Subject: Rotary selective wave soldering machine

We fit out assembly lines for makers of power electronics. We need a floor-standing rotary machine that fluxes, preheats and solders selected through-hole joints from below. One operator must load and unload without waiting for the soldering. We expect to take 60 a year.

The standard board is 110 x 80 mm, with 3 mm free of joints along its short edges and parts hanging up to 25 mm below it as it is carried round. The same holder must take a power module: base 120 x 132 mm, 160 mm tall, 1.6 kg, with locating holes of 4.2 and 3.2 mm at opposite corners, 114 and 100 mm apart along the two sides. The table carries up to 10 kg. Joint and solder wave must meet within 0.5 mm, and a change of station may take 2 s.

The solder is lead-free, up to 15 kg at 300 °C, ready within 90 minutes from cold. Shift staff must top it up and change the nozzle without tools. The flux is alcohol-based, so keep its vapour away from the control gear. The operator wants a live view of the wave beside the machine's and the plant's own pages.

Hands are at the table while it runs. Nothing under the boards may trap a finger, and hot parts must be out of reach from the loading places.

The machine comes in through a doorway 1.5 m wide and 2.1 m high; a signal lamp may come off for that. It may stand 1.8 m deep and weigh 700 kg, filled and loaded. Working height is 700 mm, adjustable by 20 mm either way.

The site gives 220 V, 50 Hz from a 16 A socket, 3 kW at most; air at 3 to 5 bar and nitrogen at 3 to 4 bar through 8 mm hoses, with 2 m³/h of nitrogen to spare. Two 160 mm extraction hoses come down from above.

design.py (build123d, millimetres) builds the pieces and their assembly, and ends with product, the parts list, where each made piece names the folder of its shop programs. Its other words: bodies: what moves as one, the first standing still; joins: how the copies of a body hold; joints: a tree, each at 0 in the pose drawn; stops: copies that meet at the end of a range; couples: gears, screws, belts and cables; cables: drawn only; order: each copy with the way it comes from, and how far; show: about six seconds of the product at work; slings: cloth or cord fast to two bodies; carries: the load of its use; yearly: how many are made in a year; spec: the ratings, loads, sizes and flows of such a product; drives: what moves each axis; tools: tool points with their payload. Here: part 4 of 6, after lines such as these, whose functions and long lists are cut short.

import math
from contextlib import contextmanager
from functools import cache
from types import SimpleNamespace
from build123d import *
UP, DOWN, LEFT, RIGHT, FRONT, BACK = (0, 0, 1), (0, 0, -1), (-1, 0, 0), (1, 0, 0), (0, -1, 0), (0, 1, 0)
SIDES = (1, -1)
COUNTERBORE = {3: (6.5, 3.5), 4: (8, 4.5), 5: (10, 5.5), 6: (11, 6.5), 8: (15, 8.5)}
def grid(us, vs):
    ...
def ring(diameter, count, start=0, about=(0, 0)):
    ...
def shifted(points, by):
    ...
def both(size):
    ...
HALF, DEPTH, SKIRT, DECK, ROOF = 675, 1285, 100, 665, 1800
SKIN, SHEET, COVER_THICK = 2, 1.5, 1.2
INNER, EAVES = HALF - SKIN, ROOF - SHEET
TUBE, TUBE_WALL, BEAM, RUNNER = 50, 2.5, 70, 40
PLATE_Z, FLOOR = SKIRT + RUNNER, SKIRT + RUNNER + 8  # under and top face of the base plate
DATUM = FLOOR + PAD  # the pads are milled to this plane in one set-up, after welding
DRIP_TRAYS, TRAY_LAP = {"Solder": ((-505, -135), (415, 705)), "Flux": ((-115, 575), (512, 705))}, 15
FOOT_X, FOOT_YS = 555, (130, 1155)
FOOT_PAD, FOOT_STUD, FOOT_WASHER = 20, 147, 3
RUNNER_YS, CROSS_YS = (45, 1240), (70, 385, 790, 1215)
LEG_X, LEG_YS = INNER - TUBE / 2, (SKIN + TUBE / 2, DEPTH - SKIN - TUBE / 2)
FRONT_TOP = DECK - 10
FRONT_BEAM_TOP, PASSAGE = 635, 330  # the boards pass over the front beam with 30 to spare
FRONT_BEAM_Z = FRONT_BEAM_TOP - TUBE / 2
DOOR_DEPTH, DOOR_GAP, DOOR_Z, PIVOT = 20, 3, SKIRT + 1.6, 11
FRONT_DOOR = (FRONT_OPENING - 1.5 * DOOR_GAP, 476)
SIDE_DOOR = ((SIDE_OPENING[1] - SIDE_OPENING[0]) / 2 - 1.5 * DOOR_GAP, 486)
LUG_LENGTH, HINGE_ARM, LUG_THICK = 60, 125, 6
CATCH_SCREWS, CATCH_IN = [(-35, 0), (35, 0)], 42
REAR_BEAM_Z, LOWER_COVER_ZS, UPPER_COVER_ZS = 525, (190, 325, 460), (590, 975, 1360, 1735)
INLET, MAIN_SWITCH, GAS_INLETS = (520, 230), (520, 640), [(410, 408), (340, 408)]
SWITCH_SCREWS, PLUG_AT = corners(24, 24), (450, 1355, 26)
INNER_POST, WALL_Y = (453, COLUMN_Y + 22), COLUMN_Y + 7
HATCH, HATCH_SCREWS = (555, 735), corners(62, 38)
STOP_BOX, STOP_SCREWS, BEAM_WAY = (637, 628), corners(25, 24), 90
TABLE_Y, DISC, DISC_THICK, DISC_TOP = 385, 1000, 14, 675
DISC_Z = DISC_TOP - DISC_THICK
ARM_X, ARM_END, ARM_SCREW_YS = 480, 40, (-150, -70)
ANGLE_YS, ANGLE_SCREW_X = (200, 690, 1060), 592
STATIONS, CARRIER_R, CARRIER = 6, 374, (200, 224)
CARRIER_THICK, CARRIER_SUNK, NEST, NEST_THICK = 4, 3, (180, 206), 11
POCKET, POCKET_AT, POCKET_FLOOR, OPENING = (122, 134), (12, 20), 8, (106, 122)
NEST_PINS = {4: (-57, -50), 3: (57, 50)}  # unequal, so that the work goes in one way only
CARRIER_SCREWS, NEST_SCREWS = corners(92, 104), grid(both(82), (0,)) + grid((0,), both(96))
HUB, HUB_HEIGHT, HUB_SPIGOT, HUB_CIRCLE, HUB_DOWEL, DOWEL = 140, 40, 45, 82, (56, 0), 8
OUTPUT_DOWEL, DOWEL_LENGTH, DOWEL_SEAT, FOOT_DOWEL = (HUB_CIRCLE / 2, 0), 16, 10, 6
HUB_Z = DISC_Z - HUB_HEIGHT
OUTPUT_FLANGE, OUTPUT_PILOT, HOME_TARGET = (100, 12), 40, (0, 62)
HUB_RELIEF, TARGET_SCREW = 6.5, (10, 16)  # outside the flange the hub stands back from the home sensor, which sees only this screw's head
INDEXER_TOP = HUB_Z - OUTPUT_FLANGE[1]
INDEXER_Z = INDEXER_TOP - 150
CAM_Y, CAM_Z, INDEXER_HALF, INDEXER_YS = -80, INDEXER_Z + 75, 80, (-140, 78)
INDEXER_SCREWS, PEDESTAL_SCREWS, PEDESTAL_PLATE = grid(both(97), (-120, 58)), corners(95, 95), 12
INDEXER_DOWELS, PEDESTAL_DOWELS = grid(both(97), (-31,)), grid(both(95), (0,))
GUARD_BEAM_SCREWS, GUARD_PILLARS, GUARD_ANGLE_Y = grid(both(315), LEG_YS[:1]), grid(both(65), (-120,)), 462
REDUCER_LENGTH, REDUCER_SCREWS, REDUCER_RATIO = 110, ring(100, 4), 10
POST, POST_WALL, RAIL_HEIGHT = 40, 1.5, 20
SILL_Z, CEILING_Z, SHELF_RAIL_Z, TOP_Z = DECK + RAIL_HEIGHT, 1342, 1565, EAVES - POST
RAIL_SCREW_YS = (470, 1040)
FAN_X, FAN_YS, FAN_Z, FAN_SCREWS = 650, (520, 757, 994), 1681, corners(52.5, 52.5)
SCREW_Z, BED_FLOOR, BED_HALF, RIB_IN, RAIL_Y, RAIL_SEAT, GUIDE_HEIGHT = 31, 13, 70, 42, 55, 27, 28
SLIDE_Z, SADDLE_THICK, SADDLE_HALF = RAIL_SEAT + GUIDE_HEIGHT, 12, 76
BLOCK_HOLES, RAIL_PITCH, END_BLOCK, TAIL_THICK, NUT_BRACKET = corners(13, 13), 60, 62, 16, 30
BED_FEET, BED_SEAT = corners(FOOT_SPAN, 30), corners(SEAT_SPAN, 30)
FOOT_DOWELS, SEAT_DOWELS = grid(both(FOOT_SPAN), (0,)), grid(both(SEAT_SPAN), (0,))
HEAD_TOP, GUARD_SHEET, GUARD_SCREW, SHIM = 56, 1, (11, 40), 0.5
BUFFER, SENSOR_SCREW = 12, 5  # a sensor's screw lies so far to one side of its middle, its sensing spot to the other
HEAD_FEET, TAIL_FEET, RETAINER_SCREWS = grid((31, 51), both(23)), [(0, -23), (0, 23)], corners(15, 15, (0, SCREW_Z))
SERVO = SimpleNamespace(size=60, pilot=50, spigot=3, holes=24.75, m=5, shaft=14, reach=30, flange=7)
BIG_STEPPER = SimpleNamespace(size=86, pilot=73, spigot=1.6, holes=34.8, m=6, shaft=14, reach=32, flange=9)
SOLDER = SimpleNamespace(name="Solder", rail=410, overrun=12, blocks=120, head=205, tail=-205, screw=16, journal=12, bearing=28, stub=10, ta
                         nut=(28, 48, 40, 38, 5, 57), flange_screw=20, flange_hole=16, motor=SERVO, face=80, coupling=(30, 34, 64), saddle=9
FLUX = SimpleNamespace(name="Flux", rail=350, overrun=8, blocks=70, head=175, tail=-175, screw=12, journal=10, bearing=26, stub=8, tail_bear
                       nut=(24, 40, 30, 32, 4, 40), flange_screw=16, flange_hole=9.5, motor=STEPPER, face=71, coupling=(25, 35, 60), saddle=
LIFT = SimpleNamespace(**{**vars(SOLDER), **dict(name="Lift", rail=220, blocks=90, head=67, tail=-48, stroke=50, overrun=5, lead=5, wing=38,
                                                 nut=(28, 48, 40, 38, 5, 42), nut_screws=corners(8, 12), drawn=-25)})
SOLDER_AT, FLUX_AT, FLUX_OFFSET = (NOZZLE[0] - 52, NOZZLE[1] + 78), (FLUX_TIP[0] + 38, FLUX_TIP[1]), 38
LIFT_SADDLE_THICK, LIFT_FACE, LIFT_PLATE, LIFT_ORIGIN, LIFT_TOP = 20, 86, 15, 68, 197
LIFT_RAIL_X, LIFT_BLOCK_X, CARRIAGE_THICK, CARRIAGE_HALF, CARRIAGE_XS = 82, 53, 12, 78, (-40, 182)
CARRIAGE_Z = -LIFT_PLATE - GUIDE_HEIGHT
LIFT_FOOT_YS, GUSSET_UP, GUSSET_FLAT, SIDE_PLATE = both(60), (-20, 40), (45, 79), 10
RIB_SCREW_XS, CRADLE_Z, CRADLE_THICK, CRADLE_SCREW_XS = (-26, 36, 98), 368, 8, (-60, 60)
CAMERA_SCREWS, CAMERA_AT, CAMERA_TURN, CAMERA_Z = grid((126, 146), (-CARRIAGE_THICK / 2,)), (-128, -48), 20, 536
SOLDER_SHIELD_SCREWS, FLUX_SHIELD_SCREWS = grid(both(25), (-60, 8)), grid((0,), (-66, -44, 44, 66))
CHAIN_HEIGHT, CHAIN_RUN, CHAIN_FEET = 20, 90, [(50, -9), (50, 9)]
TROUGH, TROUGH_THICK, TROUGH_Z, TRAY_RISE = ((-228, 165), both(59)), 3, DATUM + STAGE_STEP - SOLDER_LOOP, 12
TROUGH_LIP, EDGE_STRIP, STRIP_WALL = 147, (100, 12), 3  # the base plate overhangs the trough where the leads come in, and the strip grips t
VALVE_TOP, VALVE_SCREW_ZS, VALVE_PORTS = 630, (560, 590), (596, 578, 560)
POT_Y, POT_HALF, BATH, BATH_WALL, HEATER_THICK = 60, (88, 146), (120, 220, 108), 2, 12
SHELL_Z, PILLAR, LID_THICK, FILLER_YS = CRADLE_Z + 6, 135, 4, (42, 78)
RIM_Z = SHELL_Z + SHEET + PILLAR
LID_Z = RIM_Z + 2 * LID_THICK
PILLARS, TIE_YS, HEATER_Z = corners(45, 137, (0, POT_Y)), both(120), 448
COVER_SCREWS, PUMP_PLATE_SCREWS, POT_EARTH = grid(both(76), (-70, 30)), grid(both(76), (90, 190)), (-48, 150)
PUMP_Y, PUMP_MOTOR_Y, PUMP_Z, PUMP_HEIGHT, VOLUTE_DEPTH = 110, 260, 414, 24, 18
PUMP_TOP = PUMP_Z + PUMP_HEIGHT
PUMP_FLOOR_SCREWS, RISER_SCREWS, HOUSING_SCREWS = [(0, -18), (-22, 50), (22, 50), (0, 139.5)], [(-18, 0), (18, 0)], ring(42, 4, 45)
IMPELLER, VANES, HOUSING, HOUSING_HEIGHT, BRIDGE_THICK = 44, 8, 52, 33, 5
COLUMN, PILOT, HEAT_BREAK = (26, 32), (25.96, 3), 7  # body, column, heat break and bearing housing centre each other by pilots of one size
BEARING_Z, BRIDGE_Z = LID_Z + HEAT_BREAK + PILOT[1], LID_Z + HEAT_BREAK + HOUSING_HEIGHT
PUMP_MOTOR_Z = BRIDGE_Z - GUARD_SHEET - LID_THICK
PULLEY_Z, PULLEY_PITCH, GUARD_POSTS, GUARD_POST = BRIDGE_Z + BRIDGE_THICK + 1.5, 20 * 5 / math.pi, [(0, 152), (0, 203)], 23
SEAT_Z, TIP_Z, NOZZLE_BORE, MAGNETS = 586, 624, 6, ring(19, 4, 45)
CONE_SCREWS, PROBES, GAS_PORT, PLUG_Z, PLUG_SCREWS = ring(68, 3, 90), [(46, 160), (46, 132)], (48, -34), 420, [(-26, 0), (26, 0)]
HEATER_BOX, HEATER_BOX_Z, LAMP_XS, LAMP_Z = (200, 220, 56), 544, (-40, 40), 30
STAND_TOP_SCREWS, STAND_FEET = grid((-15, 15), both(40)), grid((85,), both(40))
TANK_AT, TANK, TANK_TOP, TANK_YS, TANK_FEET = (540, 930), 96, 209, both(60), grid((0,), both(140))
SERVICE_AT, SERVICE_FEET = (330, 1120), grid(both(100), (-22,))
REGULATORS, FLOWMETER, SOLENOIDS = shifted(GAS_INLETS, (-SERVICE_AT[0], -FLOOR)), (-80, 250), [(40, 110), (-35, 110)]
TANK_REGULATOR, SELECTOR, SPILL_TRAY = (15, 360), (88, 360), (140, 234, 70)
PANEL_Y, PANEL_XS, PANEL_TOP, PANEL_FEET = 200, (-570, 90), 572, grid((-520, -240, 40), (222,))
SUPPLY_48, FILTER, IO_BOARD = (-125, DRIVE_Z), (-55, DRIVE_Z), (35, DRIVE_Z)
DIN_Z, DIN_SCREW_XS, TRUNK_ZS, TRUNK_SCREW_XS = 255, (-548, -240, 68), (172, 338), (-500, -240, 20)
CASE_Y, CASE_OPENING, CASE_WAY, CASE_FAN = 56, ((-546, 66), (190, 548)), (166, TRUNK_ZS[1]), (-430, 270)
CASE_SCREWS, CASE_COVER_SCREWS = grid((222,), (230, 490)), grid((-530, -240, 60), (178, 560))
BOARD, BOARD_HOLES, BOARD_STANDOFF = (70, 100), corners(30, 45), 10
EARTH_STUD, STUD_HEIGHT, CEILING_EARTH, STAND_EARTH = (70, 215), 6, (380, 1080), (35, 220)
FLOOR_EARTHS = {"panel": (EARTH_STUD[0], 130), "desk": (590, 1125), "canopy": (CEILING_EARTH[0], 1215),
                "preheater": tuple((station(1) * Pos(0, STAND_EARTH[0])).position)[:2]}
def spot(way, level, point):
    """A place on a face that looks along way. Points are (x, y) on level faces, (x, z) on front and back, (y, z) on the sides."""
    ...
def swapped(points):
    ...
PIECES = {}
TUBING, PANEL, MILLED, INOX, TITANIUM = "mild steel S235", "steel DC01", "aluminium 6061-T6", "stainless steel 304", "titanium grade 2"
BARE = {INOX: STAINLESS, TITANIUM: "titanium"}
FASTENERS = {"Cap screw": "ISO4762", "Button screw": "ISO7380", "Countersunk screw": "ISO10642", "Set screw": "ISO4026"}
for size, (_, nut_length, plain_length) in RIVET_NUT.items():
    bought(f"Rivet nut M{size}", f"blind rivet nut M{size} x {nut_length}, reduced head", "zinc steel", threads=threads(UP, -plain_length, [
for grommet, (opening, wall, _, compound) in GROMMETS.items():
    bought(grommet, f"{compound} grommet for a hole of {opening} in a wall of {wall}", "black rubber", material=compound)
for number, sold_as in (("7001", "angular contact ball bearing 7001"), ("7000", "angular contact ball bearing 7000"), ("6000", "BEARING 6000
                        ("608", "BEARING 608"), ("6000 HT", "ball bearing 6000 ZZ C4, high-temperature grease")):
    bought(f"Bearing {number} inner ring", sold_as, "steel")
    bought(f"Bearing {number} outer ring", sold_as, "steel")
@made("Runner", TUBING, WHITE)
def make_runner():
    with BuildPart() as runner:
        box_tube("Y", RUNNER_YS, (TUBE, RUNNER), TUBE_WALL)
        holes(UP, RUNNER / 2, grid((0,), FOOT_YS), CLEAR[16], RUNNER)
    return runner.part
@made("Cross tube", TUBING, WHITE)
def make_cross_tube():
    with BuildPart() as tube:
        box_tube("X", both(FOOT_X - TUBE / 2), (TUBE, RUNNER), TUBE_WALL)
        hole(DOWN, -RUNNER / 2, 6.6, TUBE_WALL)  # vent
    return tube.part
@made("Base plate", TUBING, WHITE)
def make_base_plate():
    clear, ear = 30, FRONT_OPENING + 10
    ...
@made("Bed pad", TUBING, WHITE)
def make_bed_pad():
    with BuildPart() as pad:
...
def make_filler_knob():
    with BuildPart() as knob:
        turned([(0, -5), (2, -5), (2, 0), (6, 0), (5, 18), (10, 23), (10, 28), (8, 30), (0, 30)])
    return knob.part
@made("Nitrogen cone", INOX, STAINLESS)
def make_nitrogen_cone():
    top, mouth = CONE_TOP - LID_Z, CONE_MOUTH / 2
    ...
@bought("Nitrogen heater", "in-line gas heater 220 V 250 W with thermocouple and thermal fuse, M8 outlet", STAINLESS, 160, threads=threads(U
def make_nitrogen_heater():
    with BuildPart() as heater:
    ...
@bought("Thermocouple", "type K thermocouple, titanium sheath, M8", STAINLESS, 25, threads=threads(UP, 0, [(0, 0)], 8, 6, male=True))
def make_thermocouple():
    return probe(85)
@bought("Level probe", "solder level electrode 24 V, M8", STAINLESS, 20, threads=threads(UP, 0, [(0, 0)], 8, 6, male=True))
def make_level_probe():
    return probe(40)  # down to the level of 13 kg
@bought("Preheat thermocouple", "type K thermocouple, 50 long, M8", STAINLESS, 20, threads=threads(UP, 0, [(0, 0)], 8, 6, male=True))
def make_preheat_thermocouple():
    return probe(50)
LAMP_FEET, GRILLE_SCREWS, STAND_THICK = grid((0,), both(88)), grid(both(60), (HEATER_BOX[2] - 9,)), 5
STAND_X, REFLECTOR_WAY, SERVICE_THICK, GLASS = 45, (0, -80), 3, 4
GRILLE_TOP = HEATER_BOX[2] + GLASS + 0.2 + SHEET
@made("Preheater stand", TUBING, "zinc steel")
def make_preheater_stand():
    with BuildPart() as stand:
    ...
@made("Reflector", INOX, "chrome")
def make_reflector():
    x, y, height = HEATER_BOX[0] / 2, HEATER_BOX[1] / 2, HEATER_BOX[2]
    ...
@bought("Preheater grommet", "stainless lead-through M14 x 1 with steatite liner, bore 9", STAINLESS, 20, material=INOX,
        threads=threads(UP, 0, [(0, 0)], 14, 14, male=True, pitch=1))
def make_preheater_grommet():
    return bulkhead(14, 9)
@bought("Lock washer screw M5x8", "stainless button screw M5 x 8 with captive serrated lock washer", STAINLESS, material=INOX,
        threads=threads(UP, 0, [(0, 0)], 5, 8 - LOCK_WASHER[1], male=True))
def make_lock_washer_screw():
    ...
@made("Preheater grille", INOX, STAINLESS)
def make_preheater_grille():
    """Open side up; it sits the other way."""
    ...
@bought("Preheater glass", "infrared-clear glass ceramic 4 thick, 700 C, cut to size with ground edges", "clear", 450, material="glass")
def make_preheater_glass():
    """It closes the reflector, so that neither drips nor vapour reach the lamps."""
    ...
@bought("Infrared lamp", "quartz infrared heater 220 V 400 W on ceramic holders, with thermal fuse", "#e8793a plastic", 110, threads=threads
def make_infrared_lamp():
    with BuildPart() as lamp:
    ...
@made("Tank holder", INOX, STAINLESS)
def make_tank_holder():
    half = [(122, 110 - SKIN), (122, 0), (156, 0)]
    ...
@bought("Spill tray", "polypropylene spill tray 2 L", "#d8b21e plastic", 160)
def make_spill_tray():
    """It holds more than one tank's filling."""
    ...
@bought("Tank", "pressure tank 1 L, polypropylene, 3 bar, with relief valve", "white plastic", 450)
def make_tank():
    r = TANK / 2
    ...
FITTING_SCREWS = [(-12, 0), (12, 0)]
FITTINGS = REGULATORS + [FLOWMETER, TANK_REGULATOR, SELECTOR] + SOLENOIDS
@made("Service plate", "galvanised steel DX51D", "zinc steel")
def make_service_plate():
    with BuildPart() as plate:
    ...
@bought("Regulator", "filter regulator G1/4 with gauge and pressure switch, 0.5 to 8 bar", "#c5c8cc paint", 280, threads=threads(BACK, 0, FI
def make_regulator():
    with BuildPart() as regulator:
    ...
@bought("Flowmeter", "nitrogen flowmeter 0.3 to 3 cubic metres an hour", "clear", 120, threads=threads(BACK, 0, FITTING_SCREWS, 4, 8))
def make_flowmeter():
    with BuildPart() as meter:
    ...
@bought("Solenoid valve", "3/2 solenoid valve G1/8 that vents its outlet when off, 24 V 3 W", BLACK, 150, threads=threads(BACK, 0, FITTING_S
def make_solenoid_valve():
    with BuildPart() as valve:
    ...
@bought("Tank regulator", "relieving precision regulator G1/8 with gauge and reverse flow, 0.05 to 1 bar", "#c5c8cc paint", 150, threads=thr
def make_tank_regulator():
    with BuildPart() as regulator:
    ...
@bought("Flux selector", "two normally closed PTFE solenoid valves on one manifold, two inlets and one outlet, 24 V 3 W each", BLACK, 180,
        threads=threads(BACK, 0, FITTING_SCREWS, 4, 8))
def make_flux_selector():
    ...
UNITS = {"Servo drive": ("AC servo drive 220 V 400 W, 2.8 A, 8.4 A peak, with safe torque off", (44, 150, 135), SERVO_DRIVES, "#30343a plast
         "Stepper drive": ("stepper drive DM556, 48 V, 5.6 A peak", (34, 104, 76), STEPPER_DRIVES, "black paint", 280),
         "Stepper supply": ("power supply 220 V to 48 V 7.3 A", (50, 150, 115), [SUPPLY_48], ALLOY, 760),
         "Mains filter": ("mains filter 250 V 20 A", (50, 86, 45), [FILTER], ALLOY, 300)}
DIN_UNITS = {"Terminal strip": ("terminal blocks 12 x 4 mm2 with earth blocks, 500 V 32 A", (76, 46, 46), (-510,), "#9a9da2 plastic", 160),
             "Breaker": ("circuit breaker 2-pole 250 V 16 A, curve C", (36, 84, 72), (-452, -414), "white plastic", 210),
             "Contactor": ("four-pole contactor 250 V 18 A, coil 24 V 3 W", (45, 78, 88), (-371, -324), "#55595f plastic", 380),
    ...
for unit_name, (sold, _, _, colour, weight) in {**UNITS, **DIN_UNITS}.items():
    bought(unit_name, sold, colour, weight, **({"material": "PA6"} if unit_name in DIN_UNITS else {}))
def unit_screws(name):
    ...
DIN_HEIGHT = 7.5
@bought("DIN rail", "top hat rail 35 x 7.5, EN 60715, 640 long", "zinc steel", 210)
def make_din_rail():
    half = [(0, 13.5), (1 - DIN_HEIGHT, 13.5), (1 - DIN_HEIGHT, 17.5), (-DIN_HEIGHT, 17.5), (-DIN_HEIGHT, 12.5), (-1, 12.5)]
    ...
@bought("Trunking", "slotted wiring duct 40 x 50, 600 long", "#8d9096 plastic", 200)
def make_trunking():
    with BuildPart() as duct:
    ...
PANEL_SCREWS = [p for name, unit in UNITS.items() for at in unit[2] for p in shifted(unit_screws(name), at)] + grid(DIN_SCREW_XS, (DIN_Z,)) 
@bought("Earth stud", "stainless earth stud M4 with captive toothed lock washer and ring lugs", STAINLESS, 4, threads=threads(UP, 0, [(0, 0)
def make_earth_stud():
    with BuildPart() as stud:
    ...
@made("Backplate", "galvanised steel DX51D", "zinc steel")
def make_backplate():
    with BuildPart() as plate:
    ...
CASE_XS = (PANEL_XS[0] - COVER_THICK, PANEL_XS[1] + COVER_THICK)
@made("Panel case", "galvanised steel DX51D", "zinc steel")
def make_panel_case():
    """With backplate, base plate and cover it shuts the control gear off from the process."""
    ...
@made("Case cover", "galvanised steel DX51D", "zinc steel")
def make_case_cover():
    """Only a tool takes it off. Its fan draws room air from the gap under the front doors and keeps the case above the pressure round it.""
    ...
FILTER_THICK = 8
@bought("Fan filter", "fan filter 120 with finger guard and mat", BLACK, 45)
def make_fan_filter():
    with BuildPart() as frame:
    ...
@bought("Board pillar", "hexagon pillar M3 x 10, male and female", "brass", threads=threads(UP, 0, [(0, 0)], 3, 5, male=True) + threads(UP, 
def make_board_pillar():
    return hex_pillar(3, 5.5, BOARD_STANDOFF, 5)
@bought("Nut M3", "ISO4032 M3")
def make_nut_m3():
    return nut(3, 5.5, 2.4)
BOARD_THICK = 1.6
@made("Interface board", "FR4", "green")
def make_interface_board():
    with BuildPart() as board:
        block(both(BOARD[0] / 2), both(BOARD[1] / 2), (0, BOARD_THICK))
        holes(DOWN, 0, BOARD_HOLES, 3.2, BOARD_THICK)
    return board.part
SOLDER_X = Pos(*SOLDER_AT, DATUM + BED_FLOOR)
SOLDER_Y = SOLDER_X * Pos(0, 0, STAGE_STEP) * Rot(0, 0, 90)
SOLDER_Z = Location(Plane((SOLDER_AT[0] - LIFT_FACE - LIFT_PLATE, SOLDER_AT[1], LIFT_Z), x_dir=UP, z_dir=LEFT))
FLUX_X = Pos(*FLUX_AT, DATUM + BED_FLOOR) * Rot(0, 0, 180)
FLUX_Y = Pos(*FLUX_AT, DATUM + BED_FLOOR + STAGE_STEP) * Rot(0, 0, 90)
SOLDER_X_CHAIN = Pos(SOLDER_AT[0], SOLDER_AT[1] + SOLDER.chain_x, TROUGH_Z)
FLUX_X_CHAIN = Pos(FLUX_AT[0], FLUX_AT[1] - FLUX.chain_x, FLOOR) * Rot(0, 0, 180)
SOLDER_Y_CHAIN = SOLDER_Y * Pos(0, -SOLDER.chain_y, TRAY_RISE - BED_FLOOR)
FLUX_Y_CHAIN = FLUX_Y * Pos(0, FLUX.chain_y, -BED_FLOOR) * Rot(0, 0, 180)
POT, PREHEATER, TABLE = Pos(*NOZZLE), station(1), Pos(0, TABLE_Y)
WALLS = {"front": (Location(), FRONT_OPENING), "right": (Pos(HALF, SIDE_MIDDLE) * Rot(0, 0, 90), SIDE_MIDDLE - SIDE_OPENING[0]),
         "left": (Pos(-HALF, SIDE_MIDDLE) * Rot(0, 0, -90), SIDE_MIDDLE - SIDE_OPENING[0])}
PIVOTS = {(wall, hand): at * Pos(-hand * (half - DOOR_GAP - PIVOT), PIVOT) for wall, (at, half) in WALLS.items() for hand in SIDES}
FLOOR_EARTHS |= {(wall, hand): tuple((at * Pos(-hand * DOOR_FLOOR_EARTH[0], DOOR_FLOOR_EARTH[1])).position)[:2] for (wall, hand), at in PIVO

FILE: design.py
CATCHES = [wall * Pos(0, CATCH_IN, FLOOR) for wall, _ in WALLS.values()]

# ======================================================================== Fitting: places, bodies, joins and the order of assembly
PLACES, BODIES, STEPS = {}, {"frame": []}, [[]]
JOINS, JOINTS, COUPLES, STOPS, DRIVES, SLINGS = [], [], [], [], [], []
HERE, FLIP = Location(), Rot(0, 180, 0)


def tidy(vector):
    return [round(c, 4) + 0.0 for c in vector]

class Fitter:
    """Fits pieces to one body, in the coordinates of one unit."""

    def __init__(self, at=HERE, body="frame"):
        self.at, self.body = at, body

    def on(self, body=None, at=HERE):
        return Fitter(self.at * at, body or self.body)

    def point(self, *point):
        return tidy((self.at * Pos(*point)).position)

    def way(self, way):
        return tidy((self.at * Pos(*way)).position - self.at.position)

    def lay(self, name, *places):
        copies = []
        for place in places or [HERE]:
            PLACES.setdefault(name, []).append(self.at * place)
            copies.append(f"{name}-{len(PLACES[name])}")
        BODIES.setdefault(self.body, []).extend(copies)
        return copies

    def step(self, copies, way=UP, travel=80, **more):
        STEPS[-1].append({"put": copies, **({} if "path" in more else {"from": self.way(way), "travel": travel}), **more})

    def put(self, name, *places, way=UP, travel=80, join=(), **more):
        """Lays the copies and brings them in from way; join = (kind, copy, ...) ties each of them to those copies."""
        copies = self.lay(name, *places)
        self.step(copies, way, travel, **more)
        JOINS.extend([copy, other, join[0]] for copy in copies for other in join[1:])
        return copies if len(copies) > 1 else copies[0]

    def screws(self, kind, m, length, way, level, points, singly=False, sunk=0, metal=None, lock=False, **more):
        """lock: bought with a patch of micro-encapsulated adhesive on the thread (DIN 267-27, 150 C), where the grip is too short to keep a preload."""
        name = f"{metal.split()[0]} {kind} screw".capitalize() if metal else f"{kind} screw"
        name += f" M{m}x{length}" + ", thread lock" * lock
        PIECES[name] = {"bought": f"{FASTENERS[kind + ' screw']} M{m}x{length}", **({"material": metal, "finish": BARE[metal]} if metal else {})}
        for batch in [[p] for p in points] if singly else [points]:
            self.put(name, *[spot(way, level, p) for p in batch], way=way, travel=length + sunk + 6, **more)

    def rivet_nuts(self, m, way, level, points, *hosts):
        """Each host takes an equal share of the points, in their order."""
        copies = self.lay(f"Rivet nut M{m}", *[spot(way, level, p) for p in points])
        self.step(copies, way, 20)
        JOINS.extend([copy, hosts[k * len(hosts) // len(copies)], "crimp"] for k, copy in enumerate(copies))

    def dowels(self, diameter, length, z, points, *hosts, way=UP):
        """Pressed in until their lower ends are at z; the hosts share them as they do rivet nuts."""
        name = f"Dowel {diameter}x{length}"
        PIECES[name] = {"bought": f"ISO2338 {diameter}x{length}"}
        copies = self.lay(name, *[Pos(*p, z) for p in points])
        self.step(copies, way, 20)
        JOINS.extend([copy, hosts[k * len(hosts) // len(copies)], "press"] for k, copy in enumerate(copies))

    def grommet(self, name, way, level, point, host):
        self.put(name, spot(way, level, point), way=way, travel=15, join=("snap", host))

    def earth_stud(self, way, level, point, sheet=None):
        """In a tapped plate, or through a sheet with a nut."""
        self.put("Earth stud", spot(way, level, point), way=way, travel=15)
        if sheet:
            back = tuple(-c for c in way)
            self.put("Nut M4", spot(back, level + sheet * sum(back), point), way=back, travel=15)

    @contextmanager
    def group(self, name, way=UP, travel=300, **more):
        """What is fitted inside is built aside, then brought in as one."""
        STEPS.append([])
        yield
        steps = STEPS.pop()
        STEPS[-1].append({"group": name, "steps": steps})
        self.step([f"@{name}"], way, travel, **more)

    def joint(self, name, kind, moves, at, axis, **more):
        JOINTS.append({"name": name, "type": kind, "on": self.body, "moves": moves, "at": self.point(*at), "axis": self.way(axis), **more})


def motor_unit(fitter, turning, motor, at, way, socket=0):
    parts = fitter.lay(f"{motor} stator", at * Rot(0, 0, socket)) + fitter.on(turning).lay(f"{motor} rotor", at)
    fitter.step(parts, way, 60)
    return parts


def bearing(fitter, turning, number, at, way, travel):
    rings = fitter.on(turning).lay(f"Bearing {number} inner ring", at) + fitter.lay(f"Bearing {number} outer ring", at)
    fitter.step(rings, way, travel)
    return rings


def fit_base_frame():
    f = Fitter()
    plate = f.put("Base plate", Pos(0, 0, PLATE_Z))
    runners = f.put("Runner", *[Pos(s * FOOT_X, 0, SKIRT + RUNNER / 2) for s in SIDES], way=DOWN, join=("weld", plate))
    f.put("Cross tube", *[Pos(0, y, SKIRT + RUNNER / 2) for y in CROSS_YS], way=DOWN, join=("weld", *runners))
    for s, runner in zip(SIDES, runners):
        f.put("Foot pad", *[Pos(s * FOOT_X, y, SKIRT) for y in FOOT_YS], way=DOWN, join=("weld", runner))
    f.put("Chain trough", SOLDER_X_CHAIN * Pos(0, 0, -TROUGH_THICK), way=DOWN, join=("weld", plate))
    bed_dowels = [(x + u, y + v) for x, y in (SOLDER_AT, FLUX_AT) for u, v in FOOT_DOWELS]
    pedestal_dowels = shifted(PEDESTAL_DOWELS, (0, TABLE_Y))
    bed_pads = f.put("Bed pad", *[Pos(*p, FLOOR) for p in bed_dowels], join=("weld", plate))
    pedestal_pads = f.put("Pedestal pad", *[Pos(*p, FLOOR) for p in pedestal_dowels], join=("weld", plate))
    legs = {s: f.put("Leg", *[Pos(s * LEG_X, y, FLOOR) for y in LEG_YS], join=("weld", plate)) for s in SIDES}
    beams = {s: f.put("Side beam", Pos(s * LEG_X, 0, DECK - BEAM / 2), join=("weld", *legs[s])) for s in SIDES}
    front = f.put("Front beam", Pos(0, LEG_YS[0], FRONT_BEAM_Z), join=("weld", *beams.values()))
    rear = f.put("Rear beam", Pos(0, LEG_YS[1], REAR_BEAM_Z), way=BACK, join=("weld", *[legs[s][1] for s in SIDES]))
    f.rivet_nuts(4, FRONT, SKIN, BEAM_NUTS, front)
    f.put("Desk angle", Pos(TUBE - INNER, GUARD_ANGLE_Y, FRONT_BEAM_TOP) * Rot(0, 0, 180), join=("weld", beams[-1]))
    posts, panels = {}, {}
    for s in SIDES:
        spacer = f.put("Arm block", Pos(s * ARM_X, 0), join=("weld", front))
        f.put("Desk arm", Pos(s * ARM_X, 0, FRONT_TOP), join=("weld", spacer))
        f.put("Desk angle", *[Pos(s * (INNER - TUBE), y, DECK) * Rot(0, 0, 90 - 90 * s) for y in ANGLE_YS], join=("weld", beams[s]))
        posts[s] = f.put("Back post", Pos(s * (INNER - POST / 2), DEPTH - SKIN - POST / 2, DECK), join=("weld", beams[s]))
    rail = f.put("Back rail", Pos(0, DEPTH - SKIN - POST / 2, TOP_Z + POST / 2), join=("weld", *posts.values()))
    for wall in WALLS:
        for hand in SIDES:
            pivot = f.on(at=PIVOTS[wall, hand])
            side = -hand if wall == "front" else 1 if wall == "right" else -1
            top = DOOR_Z + (FRONT_DOOR if wall == "front" else SIDE_DOOR)[1]
            pivot.put("Hinge arm", Pos(0, 0, SKIRT - LUG_THICK) * Rot(0, 0, 90 - hand * (40 if wall == "front" else 25)), way=DOWN,
                      join=("weld", "Cross tube-1" if wall == "front" else runners[SIDES.index(side)]))
            pivot.put("Hinge lug", Pos(0, 0, top + HINGE_SHOULDER - SHEET - DOOR_Z + SKIRT + 0.5) * Rot(0, 0, 90 - 90 * hand), way=DOWN,
                      join=("weld", front if wall == "front" else beams[side]))
    header, walls = f.put("Header", way=FRONT, join=("weld", front)), []
    for s, name in zip(SIDES, ("Right panel", "Left panel")):
        panels[s] = f.put(name, way=(s, 0, 0), travel=200, join=("weld", beams[s], posts[s], *legs[s]))
        post = f.put("Inner post", Pos(s * INNER_POST[0], INNER_POST[1], FLOOR), join=("weld", plate))
        walls.append(f.put("Rear wall", Pos(0, WALL_Y + SKIN / 2) * Rot(0, 0, 90 - 90 * s), way=FRONT, join=("weld", post, panels[s])))
    service = f.put("Service panel", Pos(0, DEPTH), way=BACK, join=("weld", plate, rear, panels[1]))
    f.dowels(DOWEL, DOWEL_LENGTH, FLOOR, bed_dowels, *bed_pads)
    f.dowels(FOOT_DOWEL, DOWEL_LENGTH, FLOOR, pedestal_dowels, *pedestal_pads)
    hatch_screws = [p for s in SIDES for p in shifted(HATCH_SCREWS, (s * HATCH[0], HATCH[1]))]
    f.rivet_nuts(4, FRONT, WALL_Y, hatch_screws, *walls)
    f.rivet_nuts(4, FRONT, 0, [HEADER_NUT] + PANEL_NUTS, header, panels[1], panels[1])
    for points, host in ((COVER_LEFT, panels[-1]), (COVER_MIDDLE, service), (COVER_RIGHT, panels[1])):
        f.rivet_nuts(4, BACK, DEPTH, points, host)
    f.rivet_nuts(4, UP, FRONT_BEAM_TOP, GUARD_BEAM_SCREWS, front)
    f.rivet_nuts(4, UP, EAVES, ROOF_SCREW_POINTS[2::3], rail)
    f.rivet_nuts(6, UP, DECK, grid(both(LEG_X), RAIL_SCREW_YS), beams[-1], beams[1])
    f.put("Edge strip", SOLDER_X_CHAIN * Pos(TROUGH_LIP, 0, PLATE_Z - TROUGH_Z), path=[[-20, 0, 0], [0, 0, 60]], join=("clamp", plate))
    f.grommet("Beam grommet", BACK, SKIN + TUBE, BUTTON_WAY, front)
    f.grommet("Beam grommet", DOWN, DECK - BEAM, (LEG_X, BEAM_WAY), beams[1])
    for name in ("desk", "canopy", "preheater"):
        f.earth_stud(UP, FLOOR, FLOOR_EARTHS[name])
    for (wall, hand), at in PIVOTS.items():  # by the door openings
        f.put("Earth stud", Pos(*FLOOR_EARTHS[wall, hand], FLOOR), path=[Fitter(at).way(move) for move in ((0, 0, 15), (hand * 80, 0, 0), (0, -200, 0))])
    f.put("Hatch", *[Pos(s * HATCH[0], WALL_Y, HATCH[1]) for s in SIDES], way=FRONT)
    f.screws("Button", 4, 12, FRONT, WALL_Y - SHEET, hatch_screws)
    feet = grid(both(FOOT_X), FOOT_YS)
    with f.group("feet", DOWN, 180):
        f.put("Foot", *[Pos(*p) for p in feet])
        f.put("Foot nut", *[Pos(*p, SKIRT - FOOT_PAD - FOOT_WASHER - 14.8) for p in feet], travel=100)
        f.put("Foot washer", *[Pos(*p, SKIRT - FOOT_PAD - FOOT_WASHER) for p in feet], travel=100)
    back = f.on(at=Pos(0, DEPTH))
    back.put("Main switch", Pos(MAIN_SWITCH[0], 0, MAIN_SWITCH[1]), way=BACK)
    back.screws("Button", 4, 8, FRONT, -SKIN, shifted(SWITCH_SCREWS, MAIN_SWITCH), path=[[0, -70, 0], [0, 0, 1300]])
    for fitting, lock, points in (("Mains gland", "Gland nut", [INLET]), ("Gas inlet", "Inlet nut", GAS_INLETS)):
        back.put(fitting, *[spot(BACK, 0, at) for at in points], way=BACK)
        back.put(lock, *[spot(FRONT, -SKIN, at) for at in points], way=FRONT)
    for name in DRIP_TRAYS:
        f.put(f"{name} drip tray", Pos(0, 0, FLOOR), path=[[0, 0, 40], [-40, 0, 0], [0, 0, 600]], join=("rests", plate))


def fit_table_drive():
    t = Fitter(TABLE)
    with t.group("pedestal", travel=520):
        foot = t.put("Pedestal foot", Pos(0, 0, DATUM))
        column = t.put("Pedestal column", Pos(0, 0, DATUM + PEDESTAL_PLATE), join=("weld", foot))
        head = t.put("Pedestal head", Pos(0, 0, INDEXER_Z - PEDESTAL_PLATE), join=("weld", column))
        t.dowels(DOWEL, DOWEL_LENGTH, INDEXER_Z - DOWEL_LENGTH / 2, INDEXER_DOWELS, head)
    t.screws("Cap", 8, 20, UP, DATUM + PEDESTAL_PLATE, PEDESTAL_SCREWS)
    r = t.on(at=spot(LEFT, -INDEXER_HALF, CAM_AT))
    unit = t.lay("Indexer housing") + t.on("table").lay("Indexer output") + t.on("camshaft").lay("Indexer camshaft")
    t.step(unit, UP, 240)
    t.screws("Cap", 10, 25, UP, INDEXER_Z + 15, INDEXER_SCREWS)
    gears = r.lay("Reducer housing") + r.on("camshaft").lay("Reducer output", Rot(0, 0, 90)) + r.on("table rotor").lay("Reducer input")
    r.step(gears, UP, 60)
    r.screws("Cap", 6, 20, UP, 8, REDUCER_SCREWS, singly=True)
    motor = motor_unit(r, "table rotor", "Table motor", Pos(0, 0, REDUCER_LENGTH), UP)
    r.screws("Cap", 6, 20, UP, REDUCER_LENGTH + BIG_STEPPER.flange, REDUCER_MOTOR_SCREWS)
    t.put("Proximity sensor", Pos(HOME_SENSOR[0] - SENSOR_SCREW, HOME_SENSOR[1], INDEXER_TOP))
    t.put("Earthing brush", Pos(*BRUSH_SCREW, INDEXER_TOP))
    t.screws("Cap", 3, 10, UP, INDEXER_TOP + 3, [HOME_SENSOR, BRUSH_SCREW])
    t.joint("table", "hinge", "table", (0, 0, DISC_Z), UP)
    r.joint("camshaft", "hinge", "camshaft", (0, 0, 0), UP)
    r.joint("table rotor", "hinge", "table rotor", (0, 0, 0), UP)
    COUPLES.append({"follows": "camshaft", "drive": "table", "ratio": STATIONS, "between": [unit[2], unit[1]], "unit": True})
    COUPLES.append({"follows": "table rotor", "drive": "camshaft", "ratio": REDUCER_RATIO, "between": [gears[2], gears[1]], "unit": True})
    DRIVES.append({"joint": "table", "by": motor, "rated": 55, "peak": 85, "speed": 47, "brake": True})  # at the steepest part of the cam


def fit_bed(f, a, name):
    """The bare bed takes the end blocks' dowels while it can still lie flat on the press."""
    host = f.put(name)
    for diameter, points in end_dowels(a).items():
        f.dowels(diameter, DOWEL_LENGTH, -DOWEL_LENGTH / 2, points, host)


def fit_guides(f, slide, a, places):
    for at in places:
        f.step(f.lay(f"{a.name} rail", at) + f.on(slide).lay("Guide block", *[at * Pos(x + (LIFT_BLOCK_X - LIFT_RAIL_X) * (a is LIFT), 0) for x in both(a.blocks / 2)]),
               DOWN if a is LIFT else UP)


def fit_spindle(f, a, joint, motor, force, speed, socket=0):
    """Buffers and sensors; then ball screw, bearings, coupling and motor as a bench unit; and the axis that they make."""
    slide, spindle = f"{joint} slide", f"{joint} spindle"
    s, turning, size = f.on(slide, Pos(a.drawn, 0)), f.on(spindle), "Flux" if a is FLUX else "Solder"
    on_axis = lambda x: spot(RIGHT, x, ON_SCREW)
    stoppers = f.put("Buffer", *[Pos(*p) for p in buffers(a)], travel=30)
    f.put("Proximity sensor", *sensor_places(a), travel=50)
    f.screws("Cap", 3, 10, UP, 3, sensor_screws(a))
    with f.group(spindle, travel=120):
        pair = turning.lay(f"{a.name} ball screw") + s.lay(f"{a.name} ball nut", Pos(NUT_BRACKET / 2, 0))
        f.step(pair)
        bracket = s.put(f"{a.name} nut bracket", way=LEFT, travel=a.drawn - a.tail + 40)
        s.screws("Cap", a.nut[4], a.flange_screw, RIGHT, NUT_BRACKET / 2 + 10, nut_holes(a))
        f.put("Retainer", Pos(a.head, 0), way=RIGHT)
        for x in (0, 8):
            bearing(f, spindle, "7000" if a is FLUX else "7001", on_axis(a.head + x), RIGHT, 70)
        f.put(f"{size} shim", on_axis(a.head + 16), way=RIGHT)
        f.put("Stepper block" if a is FLUX else "Servo block", Pos(a.head, 0), way=RIGHT)
        f.screws("Button", 4, 12, LEFT, a.head - RETAINER_THICK, RETAINER_SCREWS, lock=True)
        turning.put(f"{size} lock nut", on_axis(a.head + 16), way=RIGHT)
        turning.put(f"{size} coupling", Pos(a.head, 0, SCREW_Z), way=RIGHT)
        parts = motor_unit(f, spindle, motor, on_axis(a.head + a.face), RIGHT, socket)
        f.screws("Cap", a.motor.m, 16 if a.motor is SERVO else 14, RIGHT, a.head + a.face + a.motor.flange, motor_holes(a))
        for x, shaft in ((a.coupling[1] + 6, a.stub), (a.coupling[2] - 5, a.motor.shaft)):
            turning.screws("Set", 4, 8, UP, SCREW_Z + shaft / 2 + 7.5, [(a.head + x, 0)])
        rings = bearing(f, spindle, "608" if a is FLUX else "6000", on_axis(a.tail - 12), LEFT, 30)
        f.put(f"{size} tail block", Pos(a.tail, 0), way=LEFT, travel=40)
        JOINS.append([rings[0], pair[0], "press"])
    f.screws("Cap", 5, 20, UP, 10, head_feet(a))
    f.screws("Cap", 5, 50, UP, TAIL_HEIGHT - COUNTERBORE[5][1], tail_feet(a))
    f.put("Coupling guard", Pos(a.head, 0), travel=60)
    for way in (FRONT, BACK):
        f.screws("Button", 3, 6, way, way[1] * (END_BLOCK / 2 + GUARD_SHEET), shifted([GUARD_SCREW], (a.head, 0)), lock=True)
    ends = [end - a.drawn for end in both(a.stroke / 2 + a.overrun)]
    f.joint(joint, "slide", slide, (a.drawn, 0, SCREW_Z), RIGHT, range=ends)
    f.joint(spindle, "hinge", spindle, (a.head, 0, SCREW_Z), RIGHT)
    STOPS.extend({"joint": joint, "at": end, "between": [bracket, stopper]} for end, stopper in zip(ends, stoppers))
    COUPLES.append({"follows": spindle, "drive": joint, "ratio": -360 / a.lead, "between": pair, "unit": True})
    DRIVES.append({"joint": joint, "by": parts, "rated": force[0], "peak": force[1], "speed": speed, **({"brake": True} if a is LIFT else {})})


def fit_axis(f, a, joint, feet):
    slide = f"{joint} slide"
    with f.group(f"{joint} bed", travel=120):
        fit_bed(f, a, f"{a.name} bed")
        fit_guides(f, slide, a, [Pos(0, y, RAIL_SEAT) for y in both(RAIL_Y)])
        f.screws("Cap", 5, 40, DOWN, 6 - BED_FLOOR, grid(rail_holes(a), both(RAIL_Y)))
    f.screws("Cap", 6, 16, UP, -COUNTERBORE[6][1], feet)


def screw_saddle(f, a):
    f.screws("Cap", 4, 12, UP, SLIDE_Z + 7.5, block_screws(a))
    f.screws("Cap", 5, 16, UP, SLIDE_Z + 6.5, a.nut_screws)


def fit_chain(f, name, slide, screw_length):
    parts = f.lay(name) + f.on(slide).lay(f"{name} end")
    f.step(parts, UP, 100)
    f.screws("Button", 4, screw_length, UP, 3, CHAIN_FEET, lock=True)
    SLINGS.append([parts[0], f.body, slide])


def fit_cross_table(a, lower, upper, chains, names, top_saddle, force, speed):
    """Two axes, one across the other, with their drag chains."""
    x, y = f"{a.name.lower()} x", f"{a.name.lower()} y"
    low, high, side = Fitter(lower), Fitter(upper, f"{x} slide"), -1 if a is SOLDER else 1
    fit_axis(low, a, x, BED_FEET)
    fit_spindle(low, a, x, f"{a.name} motor", force, speed)
    middle = low.on(f"{x} slide")
    with middle.group(f"{x} saddle", travel=80):  # dowelled on the press, as the guide blocks' balls take no pressing
        plate = middle.put(f"{a.name} saddle", Pos(0, 0, SLIDE_Z))
        middle.dowels(DOWEL, DOWEL_LENGTH, SLIDE_Z + SADDLE_THICK - DOWEL_LENGTH / 2, swapped(SEAT_DOWELS), plate)
    screw_saddle(middle, a)
    fit_chain(Fitter(chains[0]), names[0], f"{x} slide", 6 if a is SOLDER else 10)
    fit_axis(high, a, y, BED_SEAT)
    tray, turn = ("Solder chain tray", HERE) if a is SOLDER else ("Chain tray", Rot(180, 0, 0))
    high.put(tray, Pos(0, 0, -BED_FLOOR) * turn, way=(0, side, 0), travel=120)
    high.screws("Cap", 4, 14, UP, -COUNTERBORE[4][1], chain_holes(a))
    fit_spindle(high, a, y, f"{a.name} motor", force, speed, socket=90 - 90 * side)
    fit_chain(Fitter(chains[1], f"{x} slide"), names[1], f"{y} slide", 8)
    top = high.on(f"{y} slide")
    top.put(top_saddle, Pos(0, 0, SLIDE_Z))
    screw_saddle(top, a)
    return top


def fit_flux_stage():
    top = fit_cross_table(FLUX, FLUX_X, FLUX_Y, (FLUX_X_CHAIN, FLUX_Y_CHAIN), ("Flux X chain", "Flux chain"), "Valve saddle", (250, 650), 200)
    deck = SLIDE_Z + SADDLE_THICK
    top.put("Flux shield", Pos(0, 0, deck))
    top.screws("Button", 4, 10, UP, deck + SHEET, FLUX_SHIELD_SCREWS[:2], lock=True)
    top.screws("Button", 4, 6, UP, deck + SHEET, shifted(CHAIN_SCREWS, (0, FLUX.chain_y)), lock=True)
    post = top.on(at=Pos(0, 0, -FLUX_Y.position.Z))
    post.put("Valve post")
    post.screws("Cap", 4, 16, UP, POST_FOOT_Z + POST_THICK, FLUX_SHIELD_SCREWS[2:])
    post.put("Flux valve", Pos(0, FLUX_OFFSET))
    post.screws("Cap", 4, 14, FRONT, POST_FACE - POST_THICK, grid((0,), VALVE_SCREW_ZS))


def fit_solder_stage():
    top = fit_cross_table(SOLDER, SOLDER_X, SOLDER_Y, (SOLDER_X_CHAIN, SOLDER_Y_CHAIN), ("Solder X chain", "Solder Y chain"), "Lift saddle", (700, 2100), 400)
    deck = SLIDE_Z + LIFT_SADDLE_THICK
    top.put("Solder shield", Pos(0, 0, deck))
    top.screws("Button", 4, 10, UP, deck + SHEET, SOLDER_SHIELD_SCREWS[1::2], lock=True)
    top.put("Chain arm")
    top.screws("Button", 4, 12, UP, ARM_FOOT_Z + CHAIN_ARM_THICK, SOLDER_SHIELD_SCREWS[::2], lock=True)
    top.screws("Button", 4, 8, UP, ARM_TOP_Z + CHAIN_ARM_THICK, shifted(CHAIN_SCREWS, (0, -SOLDER.chain_y)), lock=True)
    z, slide = Fitter(SOLDER_Z, top.body), "solder z slide"
    c, p = z.on(slide, Pos(0, 0, CARRIAGE_Z)), Fitter(POT, slide)
    with top.group("lift", travel=360):
        fit_bed(z, LIFT, "Lift plate")
        fit_guides(z, slide, LIFT, [Pos(LIFT_RAIL_X, y, -LIFT_PLATE) * Rot(180, 0, 0) for y in both(RAIL_Y)])
        z.screws("Cap", 5, 20, UP, 0, LIFT_RAIL_SCREWS)
        fit_spindle(z, LIFT, "solder z", "Lift motor", (1400, 4200), 100)
        c.put("Lift carriage", way=DOWN)
        c.screws("Cap", 4, 12, DOWN, -7.5, block_screws(LIFT, LIFT_BLOCK_X))
        c.screws("Cap", 5, 16, DOWN, -6.5, shifted(LIFT.nut_screws, (LIFT.drawn, 0)))
        for side, name, y in zip(SIDES, ("Rear rib", "Front rib"), RIB_YS):
            p.put(name, Pos(0, y), way=(0, side, 0))
            p.screws("Countersunk", 5, 20, (0, side, 0), y + side * SIDE_PLATE / 2, RIB_SCREWS)
        p.put("Cradle", Pos(0, 0, CRADLE_Z))
        p.screws("Countersunk", 5, 20, UP, CRADLE_Z, CRADLE_SCREWS)
    z.screws("Cap", 6, 20, UP, -COUNTERBORE[6][1], LIFT_FEET)
    for side in SIDES:
        top.put("Gusset", Pos(side * SOLDER.saddle - SIDE_PLATE * (side < 0), 0, SLIDE_Z), way=(side, 0, 0), travel=20)
        top.screws("Cap", 5, 20, (side, 0, 0), side * (SOLDER.saddle + SIDE_PLATE), shifted(GUSSET_SCREWS, (0, SLIDE_Z)))
    fit_pot(p)
    with p.group("camera", FRONT, 120):
        p.put("Camera bracket")
        p.put("Camera", CAMERA)
        p.screws("Button", 3, 6, DOWN, CAMERA_Z - SKIN, CAMERA_HOLES, lock=True)
    c.screws("Button", 4, 12, FRONT, -CARRIAGE_HALF - SKIN, CAMERA_SCREWS, lock=True)


def fit_pot(p):
    p.put("Heat barrier", Pos(0, 0, CRADLE_Z))
    shell = p.put("Pot shell", Pos(0, 0, SHELL_Z), travel=220)
    p.put("Pot pillar", *[Pos(*at, SHELL_Z + SHEET) for at in PILLARS], travel=160)
    p.put("Pot liner", Pos(0, 0, SHELL_Z), travel=220)
    p.rivet_nuts(4, BACK, POT_YS[1], shifted(PLUG_SCREWS, (0, PLUG_Z)), shell)
    p.put("Pot plug", Pos(0, POT_YS[1], PLUG_Z), way=BACK)
    p.screws("Button", 4, 12, BACK, POT_YS[1] + 3, shifted(PLUG_SCREWS, (0, PLUG_Z)), lock=True)
    with p.group("crucible", travel=160):
        trough = p.put("Crucible trough", Pos(0, POT_Y))  # TIG welded under argon
        ends = [p.put("Crucible end", Pos(0, POT_Y + s * (BATH[1] + BATH_WALL) / 2), way=(0, s, 0), join=("weld", trough)) for s in SIDES]
        rim = p.put("Crucible rim", Pos(0, 0, RIM_Z), join=("weld", trough, *ends))
        heaters = [p.on(at=Pos(0, POT_Y, HEATER_Z) * Rot(0, 0, turn)) for turn in (0, 180)]
        for heater in heaters:
            heater.put("Pot heater", Pos(BATH_HALF[0], 0), way=RIGHT)
        for heater in heaters:
            heater.screws("Cap", 6, 140, RIGHT, BATH_HALF[0] + HEATER_THICK - COUNTERBORE[6][1], [(TIE_YS[1], 0)], metal=TITANIUM)  # they grow as the crucible does
    p.screws("Countersunk", 5, 12, UP, RIM_Z + LID_THICK, PILLARS, metal=INOX)
    on_shaft, wheel, deck = p.on(at=Pos(0, PUMP_Y)), p.on("impeller", Pos(0, PUMP_Y)), BRIDGE_Z + BRIDGE_THICK
    with p.group("pump", travel=180):
        body = p.put("Pump body", Pos(0, 0, PUMP_Z))
        column = on_shaft.put("Pump column", Pos(0, 0, PUMP_TOP), join=("weld", body))
        p.put("Pump plate", Pos(0, 0, LID_Z - LID_THICK), join=("weld", column))
        on_shaft.put("Pump bush", Pos(0, 0, PUMP_Z + VOLUTE_DEPTH), way=DOWN, join=("press", body))
        with p.group("impeller", DOWN, 180):
            shaft = wheel.put("Pump shaft")
            wheel.put("Impeller", Pos(0, 0, IMPELLER_Z + IMPELLER_HEIGHT) * FLIP, way=DOWN, join=("weld", shaft))
        on_shaft.put("Heat break", Pos(0, 0, LID_Z))
        on_shaft.put("Bearing housing", Pos(0, 0, LID_Z + HEAT_BREAK))
        lower = bearing(on_shaft, "impeller", "6000 HT", Pos(0, 0, BEARING_Z), UP, 80)
        wheel.put("Inner spacer", Pos(0, 0, BEARING_Z + 8))
        on_shaft.put("Outer spacer", Pos(0, 0, BEARING_Z + 8))
        upper = bearing(on_shaft, "impeller", "6000 HT", Pos(0, 0, BRIDGE_Z - 8), UP, 60)
        JOINS.extend([rings[0], shaft, "press"] for rings in (lower, upper))
        p.put("Pump floor", Pos(0, 0, PUMP_Z - LID_THICK), way=DOWN)  # left off until now, so that the shaft stands on the anvil for its bearings
        p.screws("Button", 4, 10, DOWN, PUMP_Z - LID_THICK, PUMP_FLOOR_SCREWS, metal=TITANIUM)  # the melt dissolves steel
        p.put("Pump bridge", Pos(0, 0, BRIDGE_Z))
        on_shaft.screws("Cap", 4, 50, UP, deck, HOUSING_SCREWS, metal=INOX)
        p.put("Motor shield", Pos(0, PUMP_MOTOR_Y, BRIDGE_Z), way=DOWN)
        p.put("Motor insulator", Pos(0, PUMP_MOTOR_Y, PUMP_MOTOR_Z), way=DOWN, travel=100)
        motor = motor_unit(p, "pump rotor", "Pump motor", Pos(0, PUMP_MOTOR_Y, PUMP_MOTOR_Z) * FLIP, DOWN, socket=90)
        p.screws("Cap", 5, 25, UP, deck, PUMP_MOTOR_SCREWS)
        p.put("Nut M5", *[spot(DOWN, PUMP_MOTOR_Z - SERVO.flange, at) for at in PUMP_MOTOR_SCREWS], way=DOWN, travel=90)
        wheel.put("Pulley spacer", Pos(0, 0, BRIDGE_Z))
        driver = p.on("pump rotor", Pos(0, PUMP_MOTOR_Y))
        pulleys = [wheel.put("Pump pulley", Pos(0, 0, PULLEY_Z)), driver.put("Motor pulley", Pos(0, 0, PULLEY_Z))]
        wheel.screws("Set", 4, 6, BACK, 4.5 + 6, [(0, PULLEY_Z + 3.5)], path=[[0, 30, 0], [0, 0, 60]])
        driver.screws("Set", 4, 5, BACK, SERVO.shaft / 2 + 4.5, [(0, PULLEY_Z + 3.5)])
        belt = p.put("Pump belt", Pos(0, 0, PULLEY_Z + 8.25), in_place="wound")  # slipped over the pulleys with the motor slid in
        p.put("Guard pillar", *[Pos(*at, deck) for at in GUARD_POSTS])
        p.put("Belt guard", Pos(0, 0, deck + GUARD_POST + SHEET) * FLIP)
        p.screws("Button", 4, 8, UP, deck + GUARD_POST + SHEET, GUARD_POSTS, lock=True)
        p.put("Baffle", Pos(0, 0, PUMP_TOP))
        p.put("Riser", Pos(0, 0, RISER_Z))
        p.screws("Cap", 4, 12, UP, RISER_Z + 4, RISER_SCREWS, metal=TITANIUM)
        magnets = p.put("Nozzle magnet", *[Pos(*at, SEAT_Z) for at in MAGNETS], travel=20)
    p.put("Nitrogen cover", Pos(0, 0, LID_Z - LID_THICK), travel=100)
    p.screws("Cap", 4, 8, UP, LID_Z, PUMP_PLATE_SCREWS + COVER_SCREWS, metal=INOX)
    p.put("Nozzle", Pos(0, 0, SEAT_Z), join=("magnet", *magnets))
    p.put("Nitrogen cone", Pos(0, 0, LID_Z), travel=110)
    p.screws("Cap", 4, 8, UP, LID_Z + 4, CONE_SCREWS, metal=INOX)
    p.put("Nitrogen heater", Pos(*GAS_PORT, LID_Z) * Rot(0, 0, -90))
    filler = p.on(at=Pos(0, sum(FILLER_YS) / 2, LID_Z - LID_THICK))
    filler.put("Filler lid", join=("rests", rim))
    filler.put("Filler knob", Pos(0, 0, FILLER_THICK))
    p.put("Earth stud", Pos(*POT_EARTH, LID_Z))
    for name, at in zip(("Thermocouple", "Level probe"), PROBES):
        p.put(name, Pos(*at, LID_Z), travel=150)
    p.joint("pump", "hinge", "impeller", (0, PUMP_Y, LID_Z), DOWN)  # clockwise from above, into the tangential duct
    p.joint("pump rotor", "hinge", "pump rotor", (0, PUMP_MOTOR_Y, LID_Z), DOWN)
    COUPLES.append({"follows": "pump rotor", "drive": "pump", "between": pulleys[::-1], "belt": belt})
    DRIVES.append({"joint": "pump", "by": motor, "rated": 0.6, "peak": 1.8, "speed": 9000})

def fit_services():
    h, top = Fitter(PREHEATER), HEATER_BOX_Z + HEATER_BOX[2]
    with h.group("preheater stand", travel=520):
        h.put("Preheater stand")
        h.earth_stud(LEFT, STAND_X, STAND_EARTH)
    h.screws("Cap", 6, 12, UP, FLOOR + STAND_THICK, STAND_FEET)
    with h.group("preheater", travel=100):
        reflector = h.put("Reflector", Pos(0, 0, HEATER_BOX_Z))
        h.put("Preheater grommet", spot(DOWN, HEATER_BOX_Z, REFLECTOR_WAY), way=DOWN)
        h.put("Inlet nut", spot(UP, HEATER_BOX_Z + SHEET, REFLECTOR_WAY))
        for way in (LEFT, RIGHT):
            h.rivet_nuts(4, way, way[0] * HEATER_BOX[0] / 2, shifted(GRILLE_SCREWS, (0, HEATER_BOX_Z)), reflector)
        h.put("Infrared lamp", *[Pos(x, 0, HEATER_BOX_Z + SHEET) for x in LAMP_XS])
        h.screws("Button", 4, 8, DOWN, HEATER_BOX_Z, [p for x in LAMP_XS for p in shifted(LAMP_FEET, (x, 0))])
    h.put("Lock washer screw M5x8", *[Pos(*at, HEATER_BOX_Z + SHEET) for at in STAND_TOP_SCREWS], travel=15)
    h.put("Preheat thermocouple", spot(DOWN, HEATER_BOX_Z - STAND_THICK, (0, 0)), way=DOWN)
    h.put("Preheater glass", Pos(0, 0, top), join=("rests", reflector))
    h.put("Preheater grille", Pos(0, 0, HEATER_BOX_Z + GRILLE_TOP) * FLIP)
    for way in (LEFT, RIGHT):
        h.screws("Button", 4, 12, way, way[0] * (HEATER_BOX[0] / 2 + SHEET), shifted(GRILLE_SCREWS, (0, HEATER_BOX_Z)))
    t = Fitter(Pos(*TANK_AT, FLOOR))
    tray = t.put("Spill tray", travel=200, join=("rests", "Base plate-1"))
    t.put("Tank holder", travel=200)
    t.screws("Button", 6, 8, UP, SKIN, TANK_FEET, lock=True)
    t.put("Tank", *[Pos(0, y, SKIN) for y in TANK_YS], travel=200, join=("rests", tray))
    s = Fitter(Pos(*SERVICE_AT, FLOOR))
    with s.group("service plate", travel=520):
        s.put("Service plate")
        for name, places in (("Regulator", REGULATORS), ("Flowmeter", [FLOWMETER]), ("Solenoid valve", SOLENOIDS),
                             ("Tank regulator", [TANK_REGULATOR]), ("Flux selector", [SELECTOR])):
            s.put(name, *[Pos(x, 0, z) for x, z in places], way=FRONT)
        s.screws("Button", 4, 10, BACK, SERVICE_THICK, [p for at in FITTINGS for p in shifted(FITTING_SCREWS, at)])
    s.screws("Button", 6, 10, UP, SERVICE_THICK, SERVICE_FEET, lock=True)


def fit_panel():
    e = Fitter()
    with e.group("electrical panel", path=[[0, -4, 0], [40, 0, 0], [0, -450, 0]]):  # it comes in by the front doors
        backplate = e.put("Backplate")
        e.rivet_nuts(4, FRONT, PANEL_Y, PANEL_SCREWS, backplate)
        for way, x in zip((LEFT, RIGHT), PANEL_XS):
            e.rivet_nuts(4, way, x, CASE_SCREWS, backplate)
        for name, unit in UNITS.items():
            e.put(name, *[Pos(x, PANEL_Y, z) for x, z in unit[2]], way=FRONT, travel=160)
            e.screws("Button", 4, 12, FRONT, PANEL_Y - 3, [p for at in unit[2] for p in shifted(unit_screws(name), at)])
        rail = e.put("DIN rail", Pos(0, PANEL_Y, DIN_Z), way=FRONT, travel=160)
        e.screws("Button", 4, 12, FRONT, PANEL_Y - 1, grid(DIN_SCREW_XS, (DIN_Z,)))
        for name, unit in DIN_UNITS.items():
            e.put(name, *[Pos(x, PANEL_Y - DIN_HEIGHT + 3, DIN_Z) for x in unit[2]], way=FRONT, travel=160, join=("snap", rail))
        e.put("Trunking", *[Pos(0, PANEL_Y, z) for z in TRUNK_ZS], way=FRONT, travel=160)
        e.screws("Button", 4, 12, FRONT, PANEL_Y - 2, grid(TRUNK_SCREW_XS, TRUNK_ZS))
        e.earth_stud(FRONT, PANEL_Y, EARTH_STUD, SKIN)
        b = e.on(at=spot(FRONT, PANEL_Y, IO_BOARD))
        b.put("Board pillar", *[Pos(*at) for at in BOARD_HOLES])
        b.put("Nut M3", *[spot(DOWN, -SKIN, at) for at in BOARD_HOLES], way=DOWN)
        b.put("Interface board", Pos(0, 0, BOARD_STANDOFF))
        b.screws("Button", 3, 6, UP, BOARD_STANDOFF + BOARD_THICK, BOARD_HOLES)
        case = e.put("Panel case", way=FRONT, travel=200)
        e.rivet_nuts(4, FRONT, CASE_Y, CASE_COVER_SCREWS, case)
        for way, x in zip((LEFT, RIGHT), CASE_XS):
            e.screws("Button", 4, 12, way, x, CASE_SCREWS)
            e.grommet("Case grommet", way, x, CASE_WAY, case)
    e.screws("Button", 6, 8, UP, FLOOR + SKIN, PANEL_FEET, lock=True, path=[[0, 0, 20], [0, 26, 0], [110, 0, 0], [0, 0, 600]])
    e.put("Earth stud", Pos(*FLOOR_EARTHS["panel"], FLOOR), path=[[0, 0, 50], [0, -40, 0], [-40, 0, 0], [0, -200, 0]])
    with e.group("case cover", path=[[0, -30, 0], [30, 0, 0], [0, -200, 0]]):
        e.put("Case cover", Pos(0, CASE_Y))
        fan = e.on(at=spot(FRONT, CASE_Y, CASE_FAN))
        fan.put("Fan", way=DOWN)
        fan.put("Fan filter", Pos(0, 0, COVER_THICK))
        fan.screws("Button", 4, 20, UP, COVER_THICK + FILTER_THICK, FAN_SCREWS)
    e.screws("Button", 4, 12, FRONT, CASE_Y - COVER_THICK, CASE_COVER_SCREWS)


def fit_table_and_desk():
    t, f = Fitter(TABLE, "table"), Fitter()
    pillars = shifted(GUARD_PILLARS, (0, TABLE_Y))
    f.put("Deck pillar", *[Pos(*p, INDEXER_TOP) for p in pillars])
    f.put("Guard deck", Pos(0, 0, FRONT_BEAM_TOP))
    f.screws("Button", 4, 8, UP, FRONT_BEAM_TOP + SKIN, pillars, lock=True)
    f.screws("Button", 4, 12, UP, FRONT_BEAM_TOP + SKIN, GUARD_BEAM_SCREWS, lock=True)
    f.screws("Button", 6, 16, UP, FRONT_BEAM_TOP + SKIN, [GUARD_ANGLE_SCREW], lock=True)
    f.put("Nut M6", spot(DOWN, FRONT_BEAM_TOP - 5, GUARD_ANGLE_SCREW), way=DOWN)
    with t.group("hub", travel=80):
        hub = t.put("Hub", Pos(0, 0, HUB_Z))
        t.dowels(DOWEL, DOWEL_LENGTH, HUB_Z + DOWEL_SEAT - DOWEL_LENGTH, [OUTPUT_DOWEL], hub, way=DOWN)  # it slips into the indexer's flange, whose bearings take no pressing
        t.put("Disc dowel", Pos(*HUB_DOWEL, DISC_Z - 12), join=("press", hub))
        t.screws("Cap", *TARGET_SCREW, DOWN, HUB_Z + HUB_RELIEF, [HOME_TARGET], lock=True)
    t.screws("Cap", 8, 40, UP, DISC_Z - 12, ring(HUB_CIRCLE, 6, 30))
    t.put("Disc", Pos(0, 0, DISC_Z))
    t.screws("Cap", 6, 20, UP, DISC_TOP - COUNTERBORE[6][1], ring(HUB_CIRCLE, 6))
    seat_z = DISC_TOP - CARRIER_SUNK
    for k in range(STATIONS):
        c = t.on(at=Rot(0, 0, 360 * k / STATIONS) * Pos(CARRIER_R, 0))
        with c.group(f"carrier {k + 1}", travel=40):
            nest = c.put("Carrier nest", Pos(0, 0, seat_z - NEST_THICK))
            for diameter, at in NEST_PINS.items():
                c.dowels(diameter, PIN_LENGTH, seat_z - NEST_THICK, shifted([at], POCKET_AT), nest)
            c.put("Carrier plate", Pos(0, 0, seat_z))
            c.screws("Countersunk", 4, 12, UP, seat_z + CARRIER_THICK, NEST_SCREWS)
        c.screws("Countersunk", 4, 12, UP, seat_z + CARRIER_THICK, CARRIER_SCREWS)
        if k == 3:
            c.put("Workpiece", Pos(*POCKET_AT, seat_z - NEST_THICK + POCKET_FLOOR), join=("rests", nest))
    f.put("Desk", Pos(0, 0, DECK), travel=200)
    f.put("Earth stud", spot(DOWN, DECK, FLOOR_EARTHS["desk"]), path=[[0, 0, -110], [0, -100, 0], [200, 0, 0]])
    f.screws("Cap", 6, 16, DOWN, FRONT_TOP, DESK_SCREWS[0])
    for x, y in DESK_SCREWS[1]:  # by the side openings
        f.screws("Cap", 6, 10, DOWN, DECK - 5, [(x, y)], path=[[0, 0, -110], [math.copysign(200, x), 0, 0]])
